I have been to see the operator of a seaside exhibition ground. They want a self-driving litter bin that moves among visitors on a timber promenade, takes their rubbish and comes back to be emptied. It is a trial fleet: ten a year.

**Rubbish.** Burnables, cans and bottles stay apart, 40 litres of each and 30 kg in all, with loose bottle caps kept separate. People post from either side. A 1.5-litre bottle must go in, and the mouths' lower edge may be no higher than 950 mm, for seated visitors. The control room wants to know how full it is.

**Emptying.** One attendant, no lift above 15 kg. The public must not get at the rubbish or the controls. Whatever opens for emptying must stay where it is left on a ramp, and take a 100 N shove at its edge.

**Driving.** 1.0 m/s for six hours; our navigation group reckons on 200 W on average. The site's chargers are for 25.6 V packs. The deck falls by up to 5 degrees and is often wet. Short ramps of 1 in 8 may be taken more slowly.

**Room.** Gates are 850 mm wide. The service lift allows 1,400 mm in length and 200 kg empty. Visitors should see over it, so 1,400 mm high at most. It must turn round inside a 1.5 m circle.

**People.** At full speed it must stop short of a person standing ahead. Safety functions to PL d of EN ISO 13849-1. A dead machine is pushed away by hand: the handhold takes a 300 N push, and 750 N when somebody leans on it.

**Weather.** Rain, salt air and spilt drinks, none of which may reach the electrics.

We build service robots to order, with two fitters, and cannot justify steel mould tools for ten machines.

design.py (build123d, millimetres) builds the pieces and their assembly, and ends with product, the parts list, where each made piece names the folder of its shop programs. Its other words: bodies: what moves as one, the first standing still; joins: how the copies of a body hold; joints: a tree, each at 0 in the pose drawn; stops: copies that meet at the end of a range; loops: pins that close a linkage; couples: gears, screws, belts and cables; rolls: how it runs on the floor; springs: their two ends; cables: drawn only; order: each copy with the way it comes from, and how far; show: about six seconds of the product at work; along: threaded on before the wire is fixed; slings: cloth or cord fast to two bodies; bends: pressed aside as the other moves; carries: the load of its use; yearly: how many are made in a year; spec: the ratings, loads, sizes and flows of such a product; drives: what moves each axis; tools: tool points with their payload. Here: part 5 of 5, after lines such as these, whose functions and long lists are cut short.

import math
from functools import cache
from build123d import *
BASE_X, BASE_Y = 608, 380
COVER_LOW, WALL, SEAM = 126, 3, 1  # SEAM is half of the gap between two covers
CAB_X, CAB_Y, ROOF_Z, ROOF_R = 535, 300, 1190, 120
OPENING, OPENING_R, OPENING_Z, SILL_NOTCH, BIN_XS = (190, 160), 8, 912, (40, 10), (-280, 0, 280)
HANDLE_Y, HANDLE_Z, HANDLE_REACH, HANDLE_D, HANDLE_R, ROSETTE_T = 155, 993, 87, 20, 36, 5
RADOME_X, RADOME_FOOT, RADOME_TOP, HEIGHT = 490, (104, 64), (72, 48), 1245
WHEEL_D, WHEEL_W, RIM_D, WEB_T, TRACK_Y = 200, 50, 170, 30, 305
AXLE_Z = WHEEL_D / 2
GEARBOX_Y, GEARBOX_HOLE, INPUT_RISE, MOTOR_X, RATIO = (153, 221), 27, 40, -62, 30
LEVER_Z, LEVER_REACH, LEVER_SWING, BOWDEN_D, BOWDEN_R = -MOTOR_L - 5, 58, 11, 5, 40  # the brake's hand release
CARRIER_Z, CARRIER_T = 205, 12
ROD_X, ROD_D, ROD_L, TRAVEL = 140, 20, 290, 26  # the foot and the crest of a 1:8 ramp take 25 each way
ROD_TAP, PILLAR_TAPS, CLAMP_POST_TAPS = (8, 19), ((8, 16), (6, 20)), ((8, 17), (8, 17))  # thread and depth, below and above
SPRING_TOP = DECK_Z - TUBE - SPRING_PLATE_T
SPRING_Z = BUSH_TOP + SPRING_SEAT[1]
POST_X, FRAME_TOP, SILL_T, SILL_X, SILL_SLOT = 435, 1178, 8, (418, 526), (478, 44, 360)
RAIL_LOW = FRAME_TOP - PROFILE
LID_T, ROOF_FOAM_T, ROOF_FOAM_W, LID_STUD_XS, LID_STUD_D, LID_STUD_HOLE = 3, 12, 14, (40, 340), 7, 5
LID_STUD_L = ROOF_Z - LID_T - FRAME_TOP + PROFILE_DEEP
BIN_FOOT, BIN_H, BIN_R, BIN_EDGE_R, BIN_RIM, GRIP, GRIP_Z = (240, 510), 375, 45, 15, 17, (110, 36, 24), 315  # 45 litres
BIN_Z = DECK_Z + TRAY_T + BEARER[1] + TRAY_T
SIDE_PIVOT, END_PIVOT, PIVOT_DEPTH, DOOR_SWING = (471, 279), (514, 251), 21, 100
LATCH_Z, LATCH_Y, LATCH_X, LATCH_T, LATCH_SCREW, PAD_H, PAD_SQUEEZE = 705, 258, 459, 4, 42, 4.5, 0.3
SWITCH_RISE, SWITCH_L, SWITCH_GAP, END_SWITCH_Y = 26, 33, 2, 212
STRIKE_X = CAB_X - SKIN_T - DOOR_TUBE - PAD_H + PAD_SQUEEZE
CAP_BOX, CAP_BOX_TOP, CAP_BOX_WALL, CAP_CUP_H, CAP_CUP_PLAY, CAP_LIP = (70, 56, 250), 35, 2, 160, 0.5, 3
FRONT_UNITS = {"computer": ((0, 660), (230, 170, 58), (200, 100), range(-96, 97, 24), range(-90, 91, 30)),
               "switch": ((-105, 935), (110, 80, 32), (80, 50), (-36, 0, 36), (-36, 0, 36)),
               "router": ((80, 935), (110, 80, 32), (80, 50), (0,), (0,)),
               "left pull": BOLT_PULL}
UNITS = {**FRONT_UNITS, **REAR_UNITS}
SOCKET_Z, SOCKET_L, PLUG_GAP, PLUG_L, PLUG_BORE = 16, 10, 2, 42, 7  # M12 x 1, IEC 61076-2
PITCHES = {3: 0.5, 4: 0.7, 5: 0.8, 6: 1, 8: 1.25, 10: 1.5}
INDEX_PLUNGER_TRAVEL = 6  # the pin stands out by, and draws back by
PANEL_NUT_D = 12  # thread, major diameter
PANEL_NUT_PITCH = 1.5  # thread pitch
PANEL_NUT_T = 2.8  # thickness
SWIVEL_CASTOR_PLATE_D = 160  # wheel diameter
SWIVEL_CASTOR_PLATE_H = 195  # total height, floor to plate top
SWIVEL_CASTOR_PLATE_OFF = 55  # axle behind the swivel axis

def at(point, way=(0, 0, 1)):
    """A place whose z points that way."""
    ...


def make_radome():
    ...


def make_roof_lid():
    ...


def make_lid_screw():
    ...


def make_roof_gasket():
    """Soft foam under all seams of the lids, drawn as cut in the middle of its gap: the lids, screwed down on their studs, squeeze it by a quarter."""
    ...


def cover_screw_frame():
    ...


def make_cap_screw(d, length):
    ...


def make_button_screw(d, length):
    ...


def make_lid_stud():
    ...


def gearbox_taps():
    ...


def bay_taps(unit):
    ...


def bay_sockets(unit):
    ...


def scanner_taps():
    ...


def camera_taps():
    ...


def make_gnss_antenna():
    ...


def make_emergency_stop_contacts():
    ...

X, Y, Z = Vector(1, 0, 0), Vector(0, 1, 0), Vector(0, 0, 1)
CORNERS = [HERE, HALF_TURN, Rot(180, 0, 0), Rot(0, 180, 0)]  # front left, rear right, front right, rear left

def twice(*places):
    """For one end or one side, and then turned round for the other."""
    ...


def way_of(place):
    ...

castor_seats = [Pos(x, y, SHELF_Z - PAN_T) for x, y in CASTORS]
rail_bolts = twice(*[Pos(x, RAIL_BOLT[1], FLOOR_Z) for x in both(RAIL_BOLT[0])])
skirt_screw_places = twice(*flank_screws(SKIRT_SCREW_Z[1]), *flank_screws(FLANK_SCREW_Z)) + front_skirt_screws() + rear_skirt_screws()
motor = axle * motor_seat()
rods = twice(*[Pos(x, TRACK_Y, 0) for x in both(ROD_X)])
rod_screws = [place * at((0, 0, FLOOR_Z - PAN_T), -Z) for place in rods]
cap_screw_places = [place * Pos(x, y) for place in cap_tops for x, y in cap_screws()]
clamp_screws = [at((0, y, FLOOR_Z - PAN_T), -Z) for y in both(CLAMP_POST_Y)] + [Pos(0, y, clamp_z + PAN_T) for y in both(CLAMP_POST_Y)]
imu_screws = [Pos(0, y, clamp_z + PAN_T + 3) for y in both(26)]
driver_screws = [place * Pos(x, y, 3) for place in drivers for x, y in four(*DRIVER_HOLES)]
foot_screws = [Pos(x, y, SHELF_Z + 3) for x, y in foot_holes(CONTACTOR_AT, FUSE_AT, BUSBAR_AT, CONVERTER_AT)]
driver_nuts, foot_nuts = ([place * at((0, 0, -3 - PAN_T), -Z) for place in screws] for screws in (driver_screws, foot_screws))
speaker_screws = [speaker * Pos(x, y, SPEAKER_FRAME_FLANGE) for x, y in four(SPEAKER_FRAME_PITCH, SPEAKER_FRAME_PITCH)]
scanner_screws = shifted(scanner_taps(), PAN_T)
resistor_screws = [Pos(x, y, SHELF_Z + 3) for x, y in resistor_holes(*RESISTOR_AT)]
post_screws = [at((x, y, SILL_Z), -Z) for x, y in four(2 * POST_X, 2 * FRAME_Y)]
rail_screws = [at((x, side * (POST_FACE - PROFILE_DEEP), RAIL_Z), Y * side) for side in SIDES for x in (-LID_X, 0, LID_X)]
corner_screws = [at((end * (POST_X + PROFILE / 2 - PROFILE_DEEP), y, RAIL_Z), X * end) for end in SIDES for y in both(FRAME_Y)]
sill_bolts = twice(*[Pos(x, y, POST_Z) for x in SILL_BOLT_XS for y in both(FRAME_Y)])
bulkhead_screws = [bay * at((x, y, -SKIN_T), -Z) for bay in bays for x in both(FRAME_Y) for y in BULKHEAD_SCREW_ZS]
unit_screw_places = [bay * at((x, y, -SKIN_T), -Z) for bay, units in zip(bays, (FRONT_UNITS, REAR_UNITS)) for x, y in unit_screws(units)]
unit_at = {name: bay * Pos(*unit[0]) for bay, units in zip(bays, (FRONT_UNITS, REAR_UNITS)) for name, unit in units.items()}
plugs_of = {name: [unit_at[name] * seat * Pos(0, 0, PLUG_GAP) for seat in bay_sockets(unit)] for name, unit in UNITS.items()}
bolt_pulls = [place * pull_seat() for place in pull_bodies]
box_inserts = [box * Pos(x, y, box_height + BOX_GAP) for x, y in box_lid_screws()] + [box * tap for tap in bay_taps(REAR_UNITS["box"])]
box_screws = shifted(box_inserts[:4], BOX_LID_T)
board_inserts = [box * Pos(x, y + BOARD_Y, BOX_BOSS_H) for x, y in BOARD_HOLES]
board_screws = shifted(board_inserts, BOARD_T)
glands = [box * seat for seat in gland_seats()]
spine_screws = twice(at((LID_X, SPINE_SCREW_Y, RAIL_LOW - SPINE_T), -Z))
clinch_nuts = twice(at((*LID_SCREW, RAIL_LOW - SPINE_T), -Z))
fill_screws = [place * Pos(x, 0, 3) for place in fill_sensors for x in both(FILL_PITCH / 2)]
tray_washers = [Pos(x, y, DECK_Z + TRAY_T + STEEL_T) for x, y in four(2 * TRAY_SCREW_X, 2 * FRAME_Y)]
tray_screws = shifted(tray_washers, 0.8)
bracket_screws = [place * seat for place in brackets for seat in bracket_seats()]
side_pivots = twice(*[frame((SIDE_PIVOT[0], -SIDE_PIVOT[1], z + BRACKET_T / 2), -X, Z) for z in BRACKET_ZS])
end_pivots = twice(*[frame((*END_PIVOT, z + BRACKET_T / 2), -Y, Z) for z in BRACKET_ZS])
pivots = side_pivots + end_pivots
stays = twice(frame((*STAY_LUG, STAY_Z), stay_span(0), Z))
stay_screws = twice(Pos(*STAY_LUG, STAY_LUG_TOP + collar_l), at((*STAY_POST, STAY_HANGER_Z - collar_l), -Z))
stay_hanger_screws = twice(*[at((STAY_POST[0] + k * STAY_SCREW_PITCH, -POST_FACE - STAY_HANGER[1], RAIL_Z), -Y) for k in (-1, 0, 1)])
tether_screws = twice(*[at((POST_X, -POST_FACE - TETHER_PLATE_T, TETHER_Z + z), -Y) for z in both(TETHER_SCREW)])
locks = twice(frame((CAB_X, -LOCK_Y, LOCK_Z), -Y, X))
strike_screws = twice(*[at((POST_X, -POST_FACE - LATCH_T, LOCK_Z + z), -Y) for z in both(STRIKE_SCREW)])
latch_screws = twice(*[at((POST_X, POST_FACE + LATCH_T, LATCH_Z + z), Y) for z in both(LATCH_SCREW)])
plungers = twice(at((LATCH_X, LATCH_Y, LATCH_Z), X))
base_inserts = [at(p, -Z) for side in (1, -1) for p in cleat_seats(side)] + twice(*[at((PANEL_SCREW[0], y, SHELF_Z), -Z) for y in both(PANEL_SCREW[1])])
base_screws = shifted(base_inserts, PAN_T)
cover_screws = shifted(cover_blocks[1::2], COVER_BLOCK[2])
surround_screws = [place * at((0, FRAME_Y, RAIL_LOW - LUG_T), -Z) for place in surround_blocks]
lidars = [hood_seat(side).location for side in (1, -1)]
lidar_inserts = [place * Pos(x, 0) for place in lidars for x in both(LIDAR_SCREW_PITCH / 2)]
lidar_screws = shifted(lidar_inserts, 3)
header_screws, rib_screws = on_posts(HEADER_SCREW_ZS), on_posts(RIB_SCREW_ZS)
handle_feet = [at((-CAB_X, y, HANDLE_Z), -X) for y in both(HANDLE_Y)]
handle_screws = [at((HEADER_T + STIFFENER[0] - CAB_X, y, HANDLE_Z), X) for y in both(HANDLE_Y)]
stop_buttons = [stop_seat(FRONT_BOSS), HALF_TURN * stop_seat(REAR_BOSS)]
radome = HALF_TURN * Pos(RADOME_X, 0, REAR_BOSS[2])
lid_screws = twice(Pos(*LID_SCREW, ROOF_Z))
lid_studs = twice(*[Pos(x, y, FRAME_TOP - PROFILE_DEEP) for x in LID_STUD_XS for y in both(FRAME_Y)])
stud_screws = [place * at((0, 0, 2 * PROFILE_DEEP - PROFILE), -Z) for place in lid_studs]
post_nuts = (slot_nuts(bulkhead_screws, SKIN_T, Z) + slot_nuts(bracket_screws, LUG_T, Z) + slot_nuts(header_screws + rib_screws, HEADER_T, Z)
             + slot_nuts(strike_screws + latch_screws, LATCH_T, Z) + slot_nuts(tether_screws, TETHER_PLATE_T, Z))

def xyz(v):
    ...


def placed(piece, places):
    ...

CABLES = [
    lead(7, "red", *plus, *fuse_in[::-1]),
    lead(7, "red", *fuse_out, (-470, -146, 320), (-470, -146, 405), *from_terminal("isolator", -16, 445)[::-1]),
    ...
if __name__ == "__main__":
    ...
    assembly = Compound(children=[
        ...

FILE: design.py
        *placed(make_emergency_stop_contacts(), stop_buttons),  # Stop button contacts
        radome * make_gnss_antenna(),  # Satellite antenna-1
        radome * at((18, 0, -WALL), -Z) * make_button_screw(5, 10),  # Antenna screw-1
        radome * make_radome(),  # Radome-1
        Pos(0, 0, (FRAME_TOP + ROOF_Z - LID_T - ROOF_FOAM_T) / 2) * make_roof_gasket(),  # Roof gasket-1
        *placed(make_roof_lid(), twice(Pos(0, 0, ROOF_Z - LID_T))),  # Roof lid
        *placed(make_lid_screw(), lid_screws),  # Lid screw
        *placed(make_lid_stud(), lid_studs),  # Lid stud
        *placed(make_cap_screw(4, 20), stud_screws),  # Lid stud screw
    ])


# ======================================================================== Product
def n(piece, *numbers):
    return [f"{piece}-{k}" for k in numbers or (1,)]


def run(piece, first, count):
    return n(piece, *range(first, first + count))


def share(piece, k, count=1):
    """The copies that belong to the k-th of several like units."""
    return run(piece, (k - 1) * count + 1, count)


def each(k, *pieces):
    return [f"{piece}-{k}" for piece in pieces]


def put(copies, way=Z, travel=100):
    return {"put": copies, "from": xyz(way), "travel": travel}


def put_along(copies, *moves):
    return {"put": copies, "path": [xyz(move) for move in moves]}


def fit(piece, places, first=1, count=None, travel=60):
    """Steps for screws, inserts and the like, each along its own axis."""
    ways = {}
    for k in range(first, first + (count or len(places) - first + 1)):
        ways.setdefault(tuple(xyz(way_of(places[k - 1]))), []).append(f"{piece}-{k}")
    return [put(copies, way, travel) for way, copies in ways.items()]


def fit_along(piece, places, moves):
    """Steps for screws that come round a corner: moves(x, y, z) gives the way out from the signs of a place's x and y, and its height."""
    ways = {}
    for k, place in enumerate(places, 1):
        x, y, z = place.position
        ways.setdefault(tuple(tuple(xyz(move)) for move in moves(math.copysign(1, x), math.copysign(1, y), z)), []).append(f"{piece}-{k}")
    return [put_along(copies, *way) for way, copies in ways.items()]


def group(name, first, *steps):
    return {"group": name, "steps": [{"put": first}, *steps]}


def join(how, copies, *others):
    return [[copy, other, how] for copy in copies for other in others]


def pairs(how, copies, others):
    return [[copy, other, how] for copy, other in zip(copies, others)]


def made(material, finish, *names, **words):
    return {name: {"folder": name.lower().replace(" ", "_"), "material": material, "finish": finish, **words} for name in names}


def standard(size, *names, finish="stainless steel"):
    return {name: {"bought": size, "finish": finish} for name in names}


def part(sold_as, material, finish, grams, *threads, **words):
    return {"bought": sold_as, "material": material, "finish": finish, "grams": grams, **({"threads": list(threads)} if threads else {}), **words}


def thread(male, d, pitch, z0, z1):
    return {"male": male, "d": d, "pitch": pitch, "from": [0, 0, z0], "to": [0, 0, z1]}


def taps(places, d, depth):
    return [{"male": False, "d": d, "pitch": PITCHES[d], "from": xyz(p.position), "to": xyz(p.position - way_of(p) * depth)} for p in places]


def bay_threads(name):
    """A unit's tapped holes, and the M12 x 1 of its sockets."""
    sockets = [{"male": True, "d": 12, "pitch": 1, "from": xyz(p.position + way_of(p) * SOCKET_L), "to": xyz(p.position)} for p in bay_sockets(UNITS[name])]
    return taps(bay_taps(UNITS[name]), 4, 9) + sockets


WHITE, GREY, SILVER, BLACK = "#f1f2f4 paint", "#7f8489 paint", "#989da3 paint", "#1c1d1f paint"
CASTOR = "swivel castor, top plate 140 x 110, 160 x 40 rubber, 135 kg"
BEARING = "ball bearing 6205-2RS C3, 25 x 52 x 15, sealed"
GEARBOX = "right-angle hypoid gearbox 30:1, back-drivable, hollow output 25, input for a 60 mm flange"
MOTOR = "brushless servo motor 60 mm, 24 V 200 W, 0.64 N m at 3000 rpm, with 1 N m spring brake, its hand release lever and 1000-line encoder, IP65"
BUFFER, SPEAKER = "rubber buffer mount 25 x 20 M6, stud 18 mm and tapped hole", "weatherproof full-range loudspeaker 78 x 78 x 34, 8 ohm, 10 W, IP65"
LOCK, PLUNGER = "cylinder cam lock M19 x 30 with a screwed-on ramped 40 mm cam, keyed alike", "cable-operated index plunger M12x1.5, round-nosed pin 6, travel 6, spring 6 to 15 N"
PULL, RELEASE = "pull knob with rest position for a Bowden cable, travel 6, surface mounting", "quarter-turn control for two Bowden cables, travel 11, with detents and a 2 NC switch, IP65"
STOP = "emergency stop button 22 mm, 40 mm head, twist release, 2 NC in sealed blocks, IP65"

pieces = {
    **made("mild steel S235", BLACK, "Chassis pan", "Floor rib", "Inner cross tube", "Outer cross tube", "Leg", "Deck rail", "Cable bridge", "Castor pad", "Sill pad",
           "Spring plate", "Skirt hanger", "Skirt bracket", "Skirt post", "Scanner plate", "Battery tray", "Skirt rail", "Clamp bar", "Roof spine", "Handle"),
    **made("mild steel S235", "zinc steel", "Strike", "Latch bracket"),
    **made("aluminium 6061-T6", "aluminium", "Bearing block", "Carrier", "Buffer pillar", "Clamp post", "Sill", "Corner bracket", "Stay hanger", "Tether plate"),
    **made("aluminium 6061-T6", "black anodised aluminium", "Wheel centre", "Rosette"),
    **made("aluminium 6061-T6", BLACK, "Hinge arm", "Keeper", "Stay lug", "Tether lug"),
    **made("aluminium 6061-T6", WHITE, "Handle stiffener"),
    **made("aluminium 6063-T6", BLACK, "Side stile", "Side rail", "End stile", "End rail"),
    **made("aluminium 6063-T6", "aluminium", "Post", "Top rail", "Cross rail"),
    **made("aluminium 5052-H32", WHITE, "Side skin", "Front skin", "Rear skin", "Front header", "Rear header"),
    **made("aluminium 5052-H32", "#c9ccd0 paint", "Roof lid"),
    **made("aluminium 5052-H32", SILVER, "End band", "Band rib"),
    **made("aluminium 5052-H32", GREY, "Side skirt", "Front skirt", "Rear skirt"),
    **made("aluminium 5052-H32", BLACK, "Front bulkhead", "Rear bulkhead", "Chute"),
    **made("acrylic", "clear", "Box lid"),
    **made("steel C45", "blackened steel", "Bearing spacer"),
    **made("stainless steel 304", "stainless steel", "Shaft washer", "Drip tray", "Tray end", "Spout", "Drip edge", "Drain pipe", "Bearer", "Cradle", "Stay"),
    **made("stainless steel 303", "stainless steel", "Wheel shaft", "Spring cap", "Stay collar", "Lid screw"),
    **made("spring steel", "#2456a6 paint", "Spring"),
    **made("acetal (POM)", "white plastic", "Stop collar", "Spring seat"),
    **made("rubber EPDM", "black rubber", "Stop ring"),
    **made("foam", "black foam", "Roof gasket", "Clamp pad", "Box gasket"),
    **made("HDPE", "#3a3c3f plastic", "Bin"),
    **made("ASA", WHITE, "Left cover", "Right cover", "Corner cover", "Left surround", "Right surround"),
    **made("PA12", WHITE, "Front panel", "Rear panel", "Slot liner", "Left hood", "Right hood", "Radome", "Opening liner"),
    **made("PA12", SILVER, "Front boss", "Rear boss"),
    **made("PA12", "black plastic", "Cap box", "Cap cup", "Camera holder"),
    **made("PA12", "grey plastic", "Flank cleat", "Corner cleat", "Cover block", "Surround block", "Control box"),
    **made("FR4", "green", "Power board"),
    **standard("ISO4017 M10x20", "Castor bolt", finish="zinc steel"),
    "Bearing outer ring": part(BEARING, "bearing steel 100Cr6", "ground steel", 85),
    "Bearing inner ring": part(BEARING, "bearing steel 100Cr6", "ground steel", 45),
    **standard("ISO4762 M3x6", "Inertial sensor screw", "Speaker screw", "Fill sensor screw", "Board screw", "Resistor screw"),
    **standard("ISO4762 M4x8", "Skirt rail screw"),
    **standard("ISO4762 M4x12", "Driver screw", "Tray screw"),
    **standard("ISO4762 M4x20", "Lid stud screw"),
    **standard("ISO4762 M5x10", "Scanner screw"),
    **standard("ISO4762 M5x12", "Bush screw"),
    **standard("ISO4762 M5x16", "Motor screw", "Bracket screw", "Surround screw", "Foot screw", "Tether screw"),
    **standard("ISO4762 M6x20", "Stay screw"),
    **standard("ISO4017 M6x55", "Spring cap screw"),
    **standard("ISO4762 M6x50", "Gearbox screw"),
    **standard("ISO4762 M8x16", "Sill bolt"),
    **standard("ISO4762 M8x20", "Shaft screw"),
    **standard("ISO4762 M8x25", "Carrier screw", "Pillar screw"),
    **standard("ISO4762 M8x35", "Handle screw"),
    **standard("ISO4762 M8x40", "Frame screw"),
    **standard("ISO4762 M8x45", "Antenna bolt"),
    **standard("ISO7380 M3x8", "Lidar screw"),
    **standard("ISO7380 M4x8", "Unit screw", "Camera screw", "Skirt screw"),
    **standard("ISO7380 M4x16", "Box screw"),
    **standard("ISO7380 M5x10", "Spine screw", "Bulkhead screw", "Base screw", "Antenna screw"),
    **standard("ISO7380 M5x12", "Latch screw", "Strike screw", "Header screw", "Rib screw"),
    **standard("ISO7380 M5x20", "Cover peg", "Hanger screw"),
    **standard("ISO7380 M5x30", "Cover screw"),
    **standard("ISO7380 M8x16", "Clamp screw"),
    **standard("ISO7380 M8x20", "Rod screw"),
    **standard("ISO7380 M8x25", "Post screw"),
    **standard("ISO10511 M4", "Driver nut"),
    **standard("ISO7040 M5", "Foot nut", "Hinge nut"),
    **standard("ISO4035 M8x1", "Switch nut"),
    **standard("ISO7089 M6", "Hinge washer"),
    **standard("NYLON M4", "Sealing washer", finish="white plastic"),
    **standard("NYLON M10", "Friction washer", finish="white plastic"),
    **standard("ISO2338 3x12", "Bracket dowel"),
    **standard("ISO2338 6x20", "Carrier dowel"),
    **standard("INSERT M3x5", "Board insert", "Hood insert", finish="brass"),
    **standard("INSERT M4x6", "Box insert", finish="brass"),
    **standard("INSERT M5x8", "Cover insert", finish="brass"),
    **standard("CLINCH M6", "Clinch nut", finish="zinc steel"),
    **standard("GLAND M12", "Gland", finish="grey plastic"),
    **standard("FOOT 10x4.5", "Door pad", finish="black rubber"),
    "Castor plate": part(CASTOR, "zinc steel", "zinc steel", 723),
    "Castor fork": part(CASTOR, "zinc steel", "blackened steel", 912),
    "Castor wheel": part(CASTOR, "rubber", "black rubber", 667),
    "Shaft key": part("parallel key DIN6885 A 8 x 7 x 25, steel C45", "steel C45", "bright steel", 10.2),
    "Circlip": part("bore circlip DIN 472 52 x 2, groove 55 x 2.15", "spring steel", "blackened spring steel", 8.8),
    "Tyre": part("solid rubber tyre band 200 x 50, bore 170, 150 kg", "rubber", "black rubber", 490),
    "Gearbox housing": part(GEARBOX, "aluminium A380", "#41608a paint", 1500, *taps(gearbox_taps()[0], 6, 13), *taps(gearbox_taps()[1], 5, 11)),
    "Gearbox output": part(GEARBOX, "steel", "ground steel", 680),
    "Gearbox input": part(GEARBOX, "steel", "ground steel", 280),
    "Motor housing": part(MOTOR, "aluminium", BLACK, 330),
    "Motor stator": part(MOTOR, "electrical steel and copper", "copper", 520),
    "Motor rotor": part(MOTOR, "steel", "ground steel", 330),
    "Brake body": part(MOTOR, "steel", "zinc steel", 305),
    "Brake disc": part(MOTOR, "steel", "black linings", 25),
    "Brake lever": part(MOTOR, "steel", "zinc steel", 35),
    "Encoder body": part(MOTOR, "pa6", "black plastic", 45),
    "Encoder disc": part(MOTOR, "aluminium", "aluminium", 8),
    "Linear bush": part("linear ball bush 20 x 40 x 118, triple length, flange 62, sealed, stainless, 1400 N, static moment 98 N m", "stainless steel 420", "ground steel", 750),

    "Guide rod": part(f"hardened and ground stainless linear shaft 20 h6 x {ROD_L}, both ends tapped M8", "stainless steel 420", "ground steel", 700,
                      *taps([at((0, 0, 0), -Z), at((0, 0, ROD_L))], *ROD_TAP)),
    "Buffer stud": part(BUFFER, "zinc steel", "zinc steel", 11.3, thread(True, 6, 1, 0, -18)),
    "Buffer rubber": part(BUFFER, "rubber, 55 shore a", "black", 8.8, flexible=True),
    "Buffer cap": part(BUFFER, "zinc steel", "zinc steel", 8.4, thread(False, 6, 1, 20, 14)),
    "Battery": part("LiFePO4 battery 25.6 V 60 Ah, 60 A, with BMS protection, thermistor and state of charge on CAN, IP65", "ABS", "#2c4f7c plastic", 14500),
    "Inertial sensor": part("inertial measuring unit, 9 axes, 5 V 0.5 W, IP67", "aluminium", "#d9702a paint", 55),
    "Motor driver": part("brushless servo driver 24 V, 15 A rated, 30 A peak, CAN, two-channel safe torque off, IP65", "aluminium", "black anodised aluminium", 480),
    "Contactor": part("sealed DC contactor 100 A with mirror contact and terminal boots, coil 24 V 4 W, IP67", "pa6", "black plastic", 330),
    "Precharge resistor": part("aluminium-housed resistor 15 ohm 50 W, potted, with terminal boots", "aluminium", "gold anodised aluminium", 35),
    "Main fuse": part("sealed bolt-down fuse holder with 60 A fuse and terminal boots, 58 V, IP67", "pa6", "red plastic", 110),
    "Busbar": part("sealed two-pole distribution block 100 A, 2 x 3 studs with boots, one way with a 10 A blade fuse, IP67", "pa6", "black plastic", 190),
    "Converter": part("DC-DC converter 24 V to 12 V 60 W, IP67", "aluminium", "aluminium", 290),
    "Speaker frame": part(SPEAKER, "zinc steel", "zinc steel", 112),
    "Speaker magnet": part(SPEAKER, "hard ferrite", "black ferrite", 62),
    "Speaker cone": part(SPEAKER, "PP", "black plastic", 3, flexible=True),
    "Speaker terminals": part(SPEAKER, "tinned brass on fibre board", "tin", 0.5),
    "Scanner": part("safety laser scanner type 3, PL d, protective field 3 m, two safety outputs, Ethernet, 24 V 5 W, IP65", "PC", "black plastic", 600, *taps(scanner_taps(), 5, 10)),
    "Slot nut": part("T-slot nut with spring ball for 30 mm profile, slot 8, M5, steel", "zinc steel", "zinc steel", 7, thread(False, 5, 0.8, 1.5, -4.5)),
    "Fill sensor": part("ultrasonic range sensor, 30 to 4500 mm, 5 V 0.1 W, IP67", "ABS", "black plastic", 30),
    "Radio antenna": part("LTE and Wi-Fi puck antenna 60 mm, IP67", "ASA", "#d5d7da plastic", 95, *taps([at((0, 0, 0), -Z)], 8, 15)),
    "Grommet": part("rubber grommet for a 40 mm hole, 40 x 32, 2 mm panel", "rubber", "black rubber", 6.9, flexible=True),
    "Lead grommet": part("rubber grommet for a 20 mm hole, 20 x 15, 3 mm panel", "rubber", "black rubber", 2.2, flexible=True),
    **{name: part("thin panel nut M12x1.5, hexagon 15, 2.8 thick, brass", "brass", "nickel", 2.3, thread(False, PANEL_NUT_D, PANEL_NUT_PITCH, 0, PANEL_NUT_T)) for name in ("Gland nut", "Door bolt nut")},
    "Sill edging": part("rubber edge trim, U section, for 8 mm plate, cut to length", "rubber", "black rubber", 25),
    **{name: part("self-adhesive closed-cell EPDM foam tape 6 x 3, cut to length", "foam", "black foam", grams) for name, grams in (("Seam seal", 4), ("Header seal", 1.3), ("Hinge seal", 1.3))},
    "Door seal": part("self-adhesive EPDM lip strip 18 x 2, cut to length", "rubber EPDM", "black rubber", 41),
    "Wave washer": part("single-wave spring washer 10.5 x 19.8 x 0.4, stainless, free height 2.5, 60 N at 1.5", "stainless spring steel 301", "stainless steel", 0.7, flexible=True),
    "Lid stud": part(f"capacitor-discharge weld stud, tapped M4, {LID_STUD_D} x {LID_STUD_L}, aluminium", "aluminium 5052-H32", "aluminium", 1.4, *taps([at((0, 0, 0), -Z)], 4, 12)),
    "Plug": part("keyed cable plug M12x1, straight, shielded, IP67", "zinc die-cast", "nickel", 18, thread(False, 12, 1, 0, SOCKET_L - 1)),
    "Tether": part("braided polyester cord 4 mm, 3 kN, cut to length and knotted", "polyester cord", "black cord", 8),
    "Computer": part("fanless box computer with GPU, GNSS receiver, CAN and audio, 24 V 60 W, IP65", "aluminium", "#4a4d52 paint", 2600, *bay_threads("computer")),
    "Network switch": part("Ethernet switch with power feed, 6 ports, 12 V 4 W, IP65", "aluminium", "#2f6aa3 paint", 380, *bay_threads("switch")),
    "Router": part("LTE router 12 V 5 W, IP65", "aluminium", "aluminium", 340, *bay_threads("router")),
    "Safety relay": part("programmable safety relay, PL d: six two-channel inputs, contactor feedback, three safe outputs, reset button, 24 V 3 W, IP65", "pa6", "yellow plastic", 650, *bay_threads("relay")),
    "Isolator": part("battery isolator switch 100 A, 48 V, IP67", "pa6", "red plastic", 220, *bay_threads("isolator")),
    "Charging socket": part("charging socket with cap and 30 A fuse, two poles and a pilot contact, surface mounting, IP67", "pa6", "#2f6aa3 plastic", 160, *bay_threads("socket")),
    "Brake release body": part(RELEASE, "pa6", "grey plastic", 170, *bay_threads("release")),
    "Brake release handle": part(RELEASE, "pa6", "yellow plastic", 35),
    "Bolt pull body": part(PULL, "pa6", "grey plastic", 45, *bay_threads("left pull")),
    "Bolt pull": part(PULL, "pa6", "black plastic", 14),
    "Hinge pin": part("shoulder screw 6 x 25, M5, ISO 7379, 12.9", "alloy steel 12.9", "blackened steel", 9.3, thread(True, 5, 0.8, -2.4, -9.5)),
    "Hinge bush": part("flanged plain bush 6 x 8 x 10, flange 12, plastic", "filled pa6 with solid lubricant", "dark grey plastic", 0.4),
    "Camera": part("stereo depth camera 124 x 29 x 26, USB, 5 V 3 W, IP65", "aluminium", "#15171a paint", 115, *taps(camera_taps(), 4, 7)),
    "Lock barrel": part(LOCK, "zinc die-cast", "chrome", 28.9, thread(True, 19, 1, 0, -30)),
    "Lock plug": part(LOCK, "zinc die-cast", "chrome", 22),
    "Lock cam": part(LOCK, "zinc steel", "zinc steel", 12),
    "Lock nut": part(LOCK, "zinc steel", "zinc steel", 3.2, thread(False, 19, 1, -2, -5)),
    "Door bolt body": part(PLUNGER, "zinc steel", "zinc steel", 24, thread(True, 12, 1.5, 0, -20)),
    "Door bolt": part(PLUNGER, "hardened steel", "blackened steel", 7),
    "Door switch": part("inductive proximity switch M8x1, factor 1 for all metals, 4 mm, 24 V, IP67", "brass", "nickel", 14, thread(True, 8, 1, 0, SWITCH_L)),
    "Safety edge": part("pressure-sensitive safety edge 25 x 10, self-adhesive, 8.2 kilohm", "rubber EPDM", "#6c7075 rubber", 150),
    "Dome lidar": part("hemispherical lidar with flange, 20 m, 12 V 6 W, Ethernet, IP67", "PC", "#1d2b33 plastic", 190),
    "Stop button body": part(STOP, "pa6", "black plastic", 14, thread(True, 22, 1.5, -13, -0.5)),
    "Stop button head": part(STOP, "pa6", "red plastic", 14),
    "Stop button nut": part(STOP, "pa6", "grey plastic", 4, thread(False, 22, 1.5, -8.122, -2.024)),
    "Stop button contacts": part(STOP, "pa6", "grey plastic", 28),
    "Satellite antenna": part("active multi-band GNSS antenna, 5 V 0.1 W", "ASA", "black plastic", 110, *taps([at((18, 0, 0), -Z)], 5, 9)),
}
pieces["Lid screw"]["threads"] = [thread(True, 6, 1, RAIL_LOW - ROOF_Z - 9, RAIL_LOW - ROOF_Z - 1.5)]
pieces["Latch bracket"]["threads"] = [{"male": False, "d": d, "pitch": pitch, "from": [LATCH_X, LATCH_Y, z], "to": [LATCH_X - LATCH_T, LATCH_Y, z]} for d, pitch, z in ((12, 1.5, 0), (8, 1, SWITCH_RISE))]
pieces["Strike"]["threads"] = [{"male": False, "d": 8, "pitch": 1, "from": [STRIKE_X, -END_SWITCH_Y, SWITCH_RISE], "to": [STRIKE_X - LATCH_T, -END_SWITCH_Y, SWITCH_RISE]}]

# Screws in tapped metal go in with medium threadlocker, which the joins leave out
bodies, joints, stops, loops, slings, bends, couples, drives, springs, wheels, joins, order = {"frame": ["Chassis pan-1"]}, [], [], [], [], [], [], [], [], [], [], []


def joint(name, kind, on, copies, point, axis, **words):
    bodies[name] = copies
    joints.append({"name": name, "type": kind, "on": on, "moves": name, "at": xyz(point), "axis": xyz(axis), **words})


def stop(name, value, *copies):
    stops.append({"joint": name, "at": value, "between": list(copies)})


# ---- Chassis: MIG welded in a jig, then powder-coated
joins += join("weld", run("Floor rib", 1, 2) + run("Inner cross tube", 1, 2) + run("Outer cross tube", 1, 2) + run("Castor pad", 1, 4), "Chassis pan-1")
joins += join("weld", run("Skirt hanger", 1, 10) + run("Skirt bracket", 1, 4) + run("Skirt post", 1, 4) + n("Battery tray") + n("Drain pipe"), "Chassis pan-1")
joins += pairs("weld", run("Leg", 1, 8), [f"{tube} cross tube-{k}" for ends in ((2, 1), (1, 2)) for tube in ("Inner", "Outer") for k in ends])
joins += join("weld", n("Scanner plate"), "Outer cross tube-1")
for k in (1, 2):
    joins += join("weld", share("Leg", k, 4) + share("Sill pad", k, 2) + n("Spring plate", k) + run("Cable bridge", 1, 2), f"Deck rail-{k}")
order += [
    {"put": n("Chassis pan")},
    put(run("Floor rib", 1, 2) + run("Castor pad", 1, 4) + n("Battery tray"), Z, 200),
    put(run("Skirt hanger", 1, 10) + run("Skirt bracket", 1, 4) + run("Skirt post", 1, 4), -Z, 200),
    put(n("Drain pipe"), Z, 200),
    put(run("Inner cross tube", 1, 2) + run("Outer cross tube", 1, 2)),
    put(n("Scanner plate"), Z, 150),
    put(run("Leg", 1, 8), Z, 150),
    put(run("Deck rail", 1, 2)),
    put(run("Sill pad", 1, 4) + run("Cable bridge", 1, 2)),
    put(n("Spring plate", 1), Y, 200),
    put(n("Spring plate", 2), -Y, 200),
]

# ---- Castors
for k, (name, seat) in enumerate(zip(("front left", "front right", "rear left", "rear right"), castor_seats), 1):
    joint(f"{name} swivel", "hinge", "frame", n("Castor fork", k), seat.position, Z)
    joint(f"{name} castor", "hinge", f"{name} swivel", n("Castor wheel", k), seat.position - X * SWIVEL_CASTOR_PLATE_OFF - Z * (SWIVEL_CASTOR_PLATE_H - SWIVEL_CASTOR_PLATE_D / 2), Y)
    wheels.append([f"{name} castor", f"Castor wheel-{k}"])
    order.append(put(each(k, "Castor plate", "Castor fork", "Castor wheel"), -Z, 220))
for side, holes in ((-1, (1, 3)), (1, (2, 4))):
    order.append(put_along([f"Castor bolt-{4 * k + hole}" for k in range(4) for hole in holes], -Z * 22, Y * side * 20, -Z * 200))

# ---- Drive units
for k, (name, side) in enumerate((("left", 1), ("right", -1)), 1):
    out, tail = Y * side, -X * side
    inner, outer = 2 * k - 1, 2 * k
    motor_parts = each(k, "Motor housing", "Motor stator", "Motor rotor", "Brake body", "Brake disc", "Brake lever", "Encoder body", "Encoder disc")
    buffer_parts = [copy for j in (inner, outer) for copy in each(j, "Buffer stud", "Buffer rubber", "Buffer cap")]
    joint(f"{name} suspension", "slide", "frame", each(k, "Carrier", "Bearing block", "Gearbox housing", "Motor housing", "Motor stator", "Brake body", "Encoder body") + buffer_parts
          + [copy for piece, count in (("Circlip", 2), ("Bearing outer ring", 2), ("Gearbox screw", 4), ("Motor screw", 4), ("Carrier dowel", 2), ("Carrier screw", 4), ("Linear bush", 2),
                                       ("Bush screw", 8), ("Spring seat", 2), ("Buffer pillar", 2), ("Pillar screw", 2)) for copy in share(piece, k, count)],
          out * TRACK_Y + X * ROD_X + Z * CARRIER_Z, Z, range=[-TRAVEL, TRAVEL])
    joint(f"{name} wheel", "hinge", f"{name} suspension", each(k, "Wheel shaft", "Bearing spacer", "Wheel centre", "Tyre", "Gearbox output")
          + [copy for piece in ("Bearing inner ring", "Shaft key", "Shaft washer", "Shaft screw") for copy in share(piece, k, 2)], out * TRACK_Y + Z * AXLE_Z, Y)
    joint(f"{name} rotor", "hinge", f"{name} suspension", each(k, "Motor rotor", "Gearbox input", "Brake disc", "Encoder disc"), twice(motor)[k - 1].position, X)
    joint(f"{name} brake lever", "hinge", f"{name} suspension", n("Brake lever", k), (twice(motor)[k - 1] * Pos(0, 0, LEVER_Z)).position, Z)
    stop(f"{name} suspension", TRAVEL, f"Buffer cap-{inner}", f"Spring plate-{k}")
    stop(f"{name} suspension", -TRAVEL, f"Linear bush-{inner}", f"Stop ring-{inner}")
    couples.append({"follows": f"{name} rotor", "drive": f"{name} wheel", "ratio": RATIO, "between": each(k, "Gearbox input", "Gearbox output"), "unit": True})
    couples.append({"follows": f"{name} brake lever", "drive": "brake release", "ratio": LEVER_SWING / 90, "cable": True})
    drives.append({"joint": f"{name} wheel", "by": each(k, "Motor stator", "Motor rotor"), "rated": 14, "peak": 30, "speed": 570, "brake": True})  # 0.64 N m x 30 x 75%; 1 m/s
    wheels.append([f"{name} wheel", f"Tyre-{k}"])
    for j in (inner, outer):
        foot = rods[j - 1].position
        springs.append({"copy": f"Spring-{j}", "from": [f"{name} suspension", xyz(foot + Z * SPRING_Z)], "to": ["frame", xyz(foot + Z * SPRING_TOP)]})
    joins += join("press", share("Carrier dowel", k, 2), f"Bearing block-{k}") + join("press", share("Bearing inner ring", k, 2), f"Wheel shaft-{k}")
    joins += join("snap", share("Circlip", k, 2), f"Bearing block-{k}") + join("glue", n("Tyre", k), f"Wheel centre-{k}") + pairs("press", share("Stop ring", k, 2), share("Guide rod", k, 2))
    order += [
        group(f"{name} wheel", n("Wheel centre", k), put(n("Tyre", k), out)),
        group(f"{name} drive", n("Bearing block", k), put(n("Circlip", inner), -out), put(n("Circlip", outer), out),
              put(each(outer, "Bearing outer ring", "Bearing inner ring"), out), put(n("Wheel shaft", k), out, 170),
              put(n("Bearing spacer", k), -out, 120), put(each(inner, "Bearing outer ring", "Bearing inner ring"), -out), put(share("Shaft key", k, 2), Z, 120),
              put(each(k, "Gearbox housing", "Gearbox output", "Gearbox input"), -out), put(share("Gearbox screw", k, 4), out),
              put(motor_parts, tail), put(share("Motor screw", k, 4), tail, 160), put([f"@{name} wheel"], out),
              put(n("Shaft washer", inner), -out), put(n("Shaft screw", inner), -out), put(n("Shaft washer", outer), out), put(n("Shaft screw", outer), out),
              put(share("Carrier dowel", k, 2)), put(n("Carrier", k)), put(share("Carrier screw", k, 4)), put(share("Linear bush", k, 2)), put(share("Bush screw", k, 8)),
              put(share("Buffer pillar", k, 2)), put(share("Pillar screw", k, 2), -Z, 180), put(buffer_parts[:3]), put(buffer_parts[3:])),
        put([f"@{name} drive"], out, 300),
        put(share("Stop collar", k, 2), out, 120), put(share("Stop ring", k, 2), out, 120), put(share("Guide rod", k, 2), Z, 340),
        put(n("Skirt rail", k), out),
    ]
order += [*fit("Rod screw", rod_screws), *fit("Skirt rail screw", rail_bolts, travel=80), put(run("Spring seat", 1, 4), Z, 180), put(run("Spring", 1, 4), Z, 180),
          put(run("Spring cap", 1, 4)), *fit("Spring cap screw", cap_screw_places, travel=100)]

# ---- Electrics in the base
joins += join("glue", n("Clamp pad"), "Clamp bar-1") + join("snap", n("Lead grommet"), "Chassis pan-1")
order += [
    put(n("Lead grommet"), Z, 200), put(run("Motor driver", 1, 2), Z, 320), *fit("Driver screw", driver_screws), *fit("Driver nut", driver_nuts, travel=15),
    put(each(1, "Contactor", "Main fuse", "Busbar", "Converter"), Z, 200), *fit("Foot screw", foot_screws, travel=200), *fit("Foot nut", foot_nuts, travel=15),
    put(n("Precharge resistor"), Z, 200), *fit("Resistor screw", resistor_screws, travel=200),
    put(each(1, "Speaker frame", "Speaker magnet", "Speaker cone", "Speaker terminals"), -Z, 250), *fit("Speaker screw", speaker_screws),
    put(n("Scanner"), X), *fit("Scanner screw", scanner_screws),
    put(n("Battery"), Z, 340), put(run("Clamp post", 1, 2), Z, 340),
    group("clamp", n("Clamp bar"), put(n("Clamp pad"), -Z), put(n("Inertial sensor")), *fit("Inertial sensor screw", imu_screws)),
    put(["@clamp"], Z, 120), *fit("Clamp screw", clamp_screws, travel=120),
]

# ---- Cabinet frame with its electronics
joins += join("press", run("Box insert", 1, 8) + run("Board insert", 1, 6), "Control box-1") + pairs("snap", run("Grommet", 1, 4), 2 * n("Front bulkhead") + 2 * n("Rear bulkhead"))
joins += join("glue", n("Roof gasket"), "Top rail-1", "Top rail-2") + join("press", run("Clinch nut", 1, 2), "Roof spine-1") + join("snap", n("Lead grommet", 2), "Roof spine-1")
joins += pairs("snap", run("Sill edging", 1, 2), run("Sill", 1, 2)) + pairs("glue", run("Drip edge", 1, 2), n("Front bulkhead") + n("Rear bulkhead"))
joint("brake release", "hinge", "frame", n("Brake release handle"), unit_at["release"].position, X, range=[0, 90], after={"rear lock": 90, "rear door": DOOR_SWING},
      holds_by=["Brake release body-1", "Brake release handle-1"])
front_screws = 4 * len(FRONT_UNITS)
first_rail_nut = len(post_nuts) + 1
order += [
    group("control box", n("Control box"), *fit("Box insert", box_inserts), *fit("Board insert", board_inserts), put(run("Gland nut", 1, len(glands)), -X), *fit("Gland", glands), put(n("Power board"), -X),
          *fit("Board screw", board_screws), put(n("Box gasket"), -X), put(n("Box lid"), -X), *fit("Box screw", box_screws)),
    group("front bay", n("Front bulkhead"), put(share("Grommet", 1, 2), X), put(n("Drip edge", 1), -X), put(each(1, "Computer", "Network switch", "Router"), X),
          put(each(1, "Bolt pull body", "Bolt pull"), X), *fit("Unit screw", unit_screw_places, 1, front_screws)),
    group("rear bay", n("Rear bulkhead"), put(share("Grommet", 2, 2), -X), put(n("Drip edge", 2), X), put(["@control box"], -X), put(each(1, "Safety relay", "Isolator", "Charging socket"), -X),
          put(each(1, "Brake release body", "Brake release handle"), -X), put(each(2, "Bolt pull body", "Bolt pull"), -X), *fit("Unit screw", unit_screw_places, front_screws + 1)),
    group("spine", n("Roof spine"), *fit("Clinch nut", clinch_nuts), put(n("Lead grommet", 2), Z, 200)),
    group("roof frame", run("Cross rail", 1, 3), put(run("Slot nut", first_rail_nut, 2), Y, 260), put(n("Top rail", 1), -Y), put(n("Top rail", 2), Y),
          put(run("Slot nut", first_rail_nut + 2, 12), X, 720), *fit("Frame screw", rail_screws), put(["@spine"], -Z), *fit("Spine screw", spine_screws),
          put(run("Fill sensor", 1, 3), -Z), *fit("Fill sensor screw", fill_screws), put(n("Radio antenna")), put(n("Antenna bolt"), -Z)),
    group("cabinet", run("Sill", 1, 2), put(run("Sill edging", 1, 2)), put(run("Post", 1, 4)), *fit("Post screw", post_screws), put(run("Slot nut", 1, len(post_nuts)), Z, 780),
          put_along(["@front bay"], -X * 100, Z * 800), put_along(["@rear bay"], X * 100, Z * 800), *fit("Bulkhead screw", bulkhead_screws),
          put(["@roof frame"]), *fit("Frame screw", rail_screws + corner_screws, len(rail_screws) + 1), put(n("Roof gasket"))),
    put(["@cabinet"]), *fit("Sill bolt", sill_bolts, travel=820),
]
first_plug = 1
for name, places in plugs_of.items():
    for way in (Z, -Z):
        copies = [f"Plug-{k}" for k, place in enumerate(places, first_plug) if way_of(place).dot(way) > 0]
        order += [put_along(copies, way * PLUG_L / 3, way_of(unit_at[name]) * 150)] if copies else []
    first_plug += len(places)

# ---- The drip tray and the bins' rack, which go in and out through a side door
joins += join("weld", run("Tray end", 1, 2) + n("Spout"), "Drip tray-1") + join("weld", run("Cradle", 1, 3), "Bearer-1", "Bearer-2")
order += [
    group("tray", n("Drip tray"), put(n("Tray end", 1), -X), put(n("Tray end", 2), X), put(n("Spout"), -Z)), put_along(["@tray"], Z * 60, -Y * 700),
    group("rack", run("Bearer", 1, 2), put(run("Cradle", 1, 3))), put_along(["@rack"], Z * 30, -Y * 700),
    *[step for piece, places in (("Sealing washer", tray_washers), ("Tray screw", tray_screws)) for step in fit_along(piece, places, lambda x, y, z: [Z * 80, Y * y * 200])],
]

# ---- Base covers and skirts
joins += pairs("press", run("Cover insert", 1, 12), [copy for k in (1, 2) for copy in share("Flank cleat", k, 2) + share("Corner cleat", k, 2)] + 2 * n("Front panel") + 2 * n("Rear panel"))
joins += join("glue", n("Safety edge"), "Front skirt-1")
for k, (name, side) in enumerate((("Left", 1), ("Right", -1)), 1):
    blocks = share("Flank cleat", k, 2) + share("Corner cleat", k, 2)
    joins += join("glue", blocks + n("Slot liner", k), f"{name} cover-1")
    order += [group(f"{name} cover", n(f"{name} cover"), put(blocks + n("Slot liner", k), -Y * side, 260), *fit("Cover insert", base_inserts, 4 * k - 3, 4, 100)), put([f"@{name} cover"], Y * side, 280)]
order += [
    group("front panel", n("Front panel"), *fit("Cover insert", base_inserts, 9, 2, 100)), put(["@front panel"], X, 120),
    group("rear panel", n("Rear panel"), *fit("Cover insert", base_inserts, 11, 2, 100)), put(["@rear panel"], -X, 120),
    *fit("Base screw", base_screws, travel=15),
    put(n("Side skirt", 1), Y), put(n("Side skirt", 2), -Y), put(n("Front skirt"), X), put(n("Rear skirt"), -X, 330), *fit("Skirt screw", skirt_screw_places), put(n("Safety edge"), X),
]

# ---- Bins, and what the doors hang and latch on
for k, (name, x) in enumerate(zip(("burnables", "cans", "bottles"), BIN_XS), 1):
    joint(f"{name} bin", "slide", "frame", n("Bin", k), (x, 0, BIN_Z), -Y, range=[0, 560], comes_out=True, lifts_off=True, after={"right pull": INDEX_PLUNGER_TRAVEL, "right door": DOOR_SWING})
    stop(f"{name} bin", 0, f"Bin-{k}", f"Cradle-{k}")
order += [put(run("Bin", 1, 3), -Y, 660)]
for j, corner in enumerate(CORNERS, 1):
    out = Plane(corner).y_dir
    order += [group(f"lower bracket {j}", n("Corner bracket", 2 * j - 1), put(n("Bracket dowel", 2 * j - 1), -out), put(n("Cover peg", j), -Z)),
              group(f"upper bracket {j}", n("Corner bracket", 2 * j), put(n("Bracket dowel", 2 * j), -out)),
              put([f"@lower bracket {j}"], out, 200), put([f"@upper bracket {j}"], out, 200)]
joins += pairs("press", run("Bracket dowel", 1, 8), run("Corner bracket", 1, 8)) + join("weld", n("Handle stiffener"), "Rear header-1")
joins += pairs("glue", run("Header seal", 1, 2), n("Front header") + n("Rear header"))
order += [
    *fit("Bracket screw", bracket_screws, travel=160),
    group("handle", n("Rear header"), put(n("Handle stiffener"), X, 140), *fit("Rosette", handle_feet), put(n("Handle"), -X), *fit("Handle screw", handle_screws)),
    put(["@handle"], -X, 140), put(n("Front header"), X, 140), *fit("Header screw", header_screws, travel=160), put(n("Header seal", 1), Vector(1, 0, 1)), put(n("Header seal", 2), Vector(-1, 0, 1)),
    put(n("Latch bracket", 1), Y, 200), put(n("Latch bracket", 2), -Y, 200), *fit("Latch screw", latch_screws, travel=160), put(n("Door pad", 1), Y), put(n("Door pad", 2), -Y),
    put(each(1, "Tether plate", "Stay hanger"), -Y, 160), put(each(2, "Tether plate", "Stay hanger"), Y, 160), *fit("Tether screw", tether_screws, travel=160), *fit("Hanger screw", stay_hanger_screws),
]
joins += pairs("glue", run("Door pad", 1, 4), n("Latch bracket", 1, 2) + n("Strike", 1, 2))


# ---- Doors: a TIG-welded frame, with the skin bonded on by an elastic glue
def door(name, kind, k, hinge, skin, out, fittings, seal, steps):
    stiles, rails, arms, bushes = share(f"{kind} stile", k, 2), share(f"{kind} rail", k, 2), share("Hinge arm", hinge, 2), share("Hinge bush", hinge, 2)
    keeper, lug = (n("Keeper", k), n("Stay lug", k)) if kind == "Side" else ([], n("Tether lug", k))
    joins.extend(join("weld", rails, *stiles) + join("weld", arms, stiles[1]) + join("weld", keeper, stiles[0]) + join("weld", lug, rails[1]))
    joins.extend(pairs("press", bushes, arms) + join("glue", stiles + rails, skin))
    order.append(group(name, stiles, put(rails, out), put(arms + keeper + lug, -out), put(bushes, -Z, 30), *[put([copy], out) for copy in (*seal, skin)], *steps))
    stop(name, 0, *((keeper[0], f"Door pad-{3 - k}") if keeper else (stiles[0], f"Door pad-{k + 2}")))
    return [skin, *stiles, *rails, *arms, *bushes, *keeper, *lug, *fittings]


def camera_steps(k, out):
    return [put(n("Camera holder", k), -out), put(n("Camera", k), out), put(share("Camera screw", k, 2), -out)]


def camera_parts(k):
    return each(k, "Camera holder", "Camera") + share("Camera screw", k, 2)


for k, (name, end) in enumerate((("front", 1), ("rear", -1)), 1):
    out, skin = X * end, f"{name.title()} skin-1"
    barrel, plug, nut, cam = each(k, "Lock barrel", "Lock plug", "Lock nut", "Lock cam")
    joins += join("glue", n("Door seal", k) + (n("Camera holder", 3) if end > 0 else []), skin)
    bends += [[f"Hinge seal-{k}", skin]]
    copies = door(f"{name} door", "End", k, k + 2, skin, out, [barrel, nut, f"Door seal-{k}"] + (camera_parts(3) if end > 0 else []), [f"Door seal-{k}"],
                  [put([barrel, plug], out), put([nut], -out), *(camera_steps(3, out) if end > 0 else [])])
    joint(f"{name} door", "hinge", "frame", copies, end_pivots[2 * k - 2].position, Z, range=[0, DOOR_SWING], after={f"{name} lock": 90}, holds_by="hand")
    joint(f"{name} lock", "hinge", f"{name} door", [plug, cam], locks[k - 1].position, out, range=[0, 90], holds_by=[barrel, plug])
    slings.append([f"Tether-{k}", "frame", f"{name} door"])
    joins += join("tie", n("Tether", k), f"Tether plate-{k}", f"Tether lug-{k}")
    order += [put(n("Strike", k), -Y * end, 200), *fit("Strike screw", strike_screws, 2 * k - 1, 2, 160), put(n("Door pad", k + 2), out), put(n("Door switch", k + 2), out),
              put_along(n("Switch nut", k + 2), -out * SWITCH_L, Y * end * 40, out * 150), put([f"@{name} door"], out, 150),
              put_along([cam], -out * 12, -Z * 55, -Y * end * 250), {"put": n("Tether", k), "in_place": "tied"}]
for k, (name, side, bay) in enumerate((("right", -1, "rear"), ("left", 1, "front")), 1):
    out, skin, bolt = Y * side, f"Side skin-{k}", 3 - k
    bonded = share("Opening liner", k, 3) + n("Cap box", k)
    bin_stops = [each(j, "Buffer stud", "Buffer rubber", "Buffer cap") for j in range(5, 8) if side < 0]
    joins += join("glue", bonded + n("Camera holder", k), skin) + pairs("glue", share("Chute", k, 3), share("Opening liner", k, 3)) + join("rests", n("Cap cup", k), f"Cap box-{k}")
    on_door, on_frame = (share("Friction washer", j, 2) + each(j, "Wave washer", "Stay collar", "Stay screw") for j in (2 * k - 1, 2 * k))
    copies = door(f"{name} door", "Side", k, k, skin, out, bonded + share("Chute", k, 3) + n("Cap cup", k) + on_door + camera_parts(k) + sum(bin_stops, []), [],
                  [put(bonded, -out), put(share("Chute", k, 3), -out), put_along(n("Cap cup", k), Z * (CAP_LIP + 1), -out * 80), *camera_steps(k, out),
                   *[put(parts, -out) for parts in bin_stops], put(on_door[:1], Z, 80)])
    joint(f"{name} door", "hinge", "frame", copies, side_pivots[2 * k - 2].position, Z, range=[0, DOOR_SWING], after={f"{name} pull": INDEX_PLUNGER_TRAVEL}, holds_by=[on_frame[1], f"Stay-{k}"])
    joint(f"{name} pull", "slide", "frame", n("Bolt pull", bolt), bolt_pulls[bolt - 1].position, Z, range=[0, INDEX_PLUNGER_TRAVEL], after={f"{bay} lock": 90, f"{bay} door": DOOR_SWING},
          holds_by=each(bolt, "Bolt pull body", "Bolt pull"))
    joint(f"{name} bolt", "slide", "frame", n("Door bolt", bolt), plungers[bolt - 1].position, X * side, range=[0, INDEX_PLUNGER_TRAVEL])
    couples.append({"follows": f"{name} bolt", "drive": f"{name} pull", "ratio": 1, "cable": True})
    joint(f"{name} stay", "hinge", f"{name} door", n("Stay", k), stays[k - 1].position, Z)
    loops.append({"between": [f"{name} stay", "frame"], "type": "slot", "at": xyz(stay_screws[2 * k - 1].position), "axis": xyz(Z), "along": xyz(Plane(stays[k - 1]).x_dir)})
    stop(f"{name} door", DOOR_SWING, f"Stay-{k}", on_frame[3])
    order += [put(on_frame[:1], out), put(n("Stay", k), out, 220), *[put_along([copy], -Z * 30, out * 150) for copy in on_frame[1:]],
              put([f"@{name} door"], out, 150), *[put([copy], Z, 220) for copy in on_door[1:]]]
    order += [put_along(n("Door bolt nut", bolt), -X * side * 6, Z * 150), put(each(bolt, "Door bolt body", "Door bolt"), X * side, 200),
              put(n("Door switch", bolt), X * side, 200), put(n("Switch nut", bolt), X * side, 200)]
order += fit_along("Hinge pin", pivots, lambda x, y, z: [Z * 40, Vector(x, y) * 120])
order += [step for piece in ("Hinge washer", "Hinge nut") for step in fit_along(piece, pivots, lambda x, y, z: [-Z * 14, Vector(x, y) * 120])]

# ---- Upper covers: each screw goes in before the next cover hides it
for j, corner in enumerate(CORNERS, 1):
    out = Plane(corner * cover_screw_frame().location).y_dir
    seal = n("Hinge seal", j) if j <= 2 else []
    joins += join("glue", share("Cover block", j, 2) + seal, f"Corner cover-{j}")
    order += [group(f"corner {j}", n("Corner cover", j), put(share("Cover block", j, 2) + seal, -out)), put_along([f"@corner {j}"], Z * 10, out * 100)]
order += fit("Cover screw", cover_screws, travel=300)
for k, (name, end) in enumerate((("Front", 1), ("Rear", -1)), 1):
    out = X * end
    joins += join("weld", share("Band rib", k, 2), f"End band-{k}") + join("glue", n(f"{name} boss"), f"End band-{k}")
    antenna = [put(n("Satellite antenna")), put(n("Antenna screw"), -Z, 200), put(n("Radome"))] if end < 0 else []
    order += [
        group(f"{name} boss", n(f"{name} boss"), *antenna, put(each(k, "Stop button body", "Stop button head"), out), put(n("Stop button nut", k), -out, 160), put(n("Stop button contacts", k), -out, 160)),
        group(f"{name} band", n("End band", k), put(share("Band rib", k, 2), -out, 180), put([f"@{name} boss"], out)),
        put([f"@{name} band"], out, 180),
    ]
joins += join("glue", n("Radome"), "Rear boss-1")
order += fit("Rib screw", rib_screws, travel=160)
for k, (name, side) in enumerate((("Left", 1), ("Right", -1)), 1):
    out = Y * side
    joins += join("glue", share("Surround block", k, 3) + n(f"{name} hood") + n("Seam seal", k), f"{name} surround-1") + join("press", share("Hood insert", k, 2), f"{name} hood-1")
    joins += join("weld", share("Lid stud", k, 4), f"Roof lid-{k}")
    order += [
        group(f"{name} surround", n(f"{name} surround"), put(share("Surround block", k, 3), -out), put(n("Seam seal", k), -out), put(n(f"{name} hood"), out),
              *fit("Hood insert", lidar_inserts, 2 * k - 1, 2), *fit("Dome lidar", lidars, k, 1), *fit("Lidar screw", lidar_screws, 2 * k - 1, 2)),
        put([f"@{name} surround"], out, 200),
        group(f"lid {k}", n("Roof lid", k), put(share("Lid stud", k, 4), -Z)),
    ]
order += [*fit_along("Surround screw", surround_screws, lambda x, y, z: [-Z * 25, Vector(40, -y * 45), Z * 160]), put(["@lid 1"]), put(["@lid 2"]), *fit("Lid screw", lid_screws),
          *fit_along("Lid stud screw", stud_screws, lambda x, y, z: [-Z * 60, -Y * y * 60, -Z * 180, Y * y * 260])]

product = {
    "name": "Self-driving litter bin",
    "yearly": 10,  # a trial fleet
    "pieces": pieces,
    "bodies": bodies,
    "joins": joins,
    "joints": joints,
    "stops": stops,
    "loops": loops,
    "slings": slings,
    "bends": bends,
    "couples": couples,
    "drives": drives,
    "springs": springs,
    "rolls": {"along": [1, 0, 0], "wheels": wheels},
    "cables": CABLES,
    "order": order,
    "tools": [{"on": "Cradle-2", "at": [0, 0, BIN_Z + BIN_H / 2], "payload_kg": 30}],
    "carries": [{"on": run("Bin", 1, 3), "newtons": 300}],
    "show": [
        {"move": {"roll": 900}, "seconds": 2},
        {"move": {"rear lock": 90}, "seconds": 0.2},
        {"move": {"rear door": DOOR_SWING}, "seconds": 0.6},
        {"move": {"right pull": INDEX_PLUNGER_TRAVEL}, "seconds": 0.2},
        {"move": {"right door": DOOR_SWING}, "seconds": 0.8},
        {"move": {"burnables bin": 300, "cans bin": 150}, "seconds": 0.8},
        {"move": {"burnables bin": 0, "cans bin": 0}, "seconds": 0.6},
        {"move": {"right door": 0}, "seconds": 0.6},
        {"move": {"right pull": 0}, "seconds": 0.2},
        {"move": {"rear door": 0}, "seconds": 0.5},
        {"move": {"rear lock": 0}, "seconds": 0.2},
    ],
    "spec": {
        "size": [1250, 2 * BASE_Y, HEIGHT],
        "grams": 176000,
        "volts": 25.6,
        "watts": 200,
        "run_hours": 6,
        "loads": [{"on": "Handle-1", "newtons": 300, "way": [1, 0, 0], "at": [-CAB_X - HANDLE_REACH, 0, HANDLE_Z]},
                  {"on": "Handle-1", "newtons": 750, "way": [0, 0, -1], "at": [HANDLE_D / 2 - CAB_X - ROSETTE_T - HANDLE_REACH, 0, HANDLE_Z]}],
    },
}
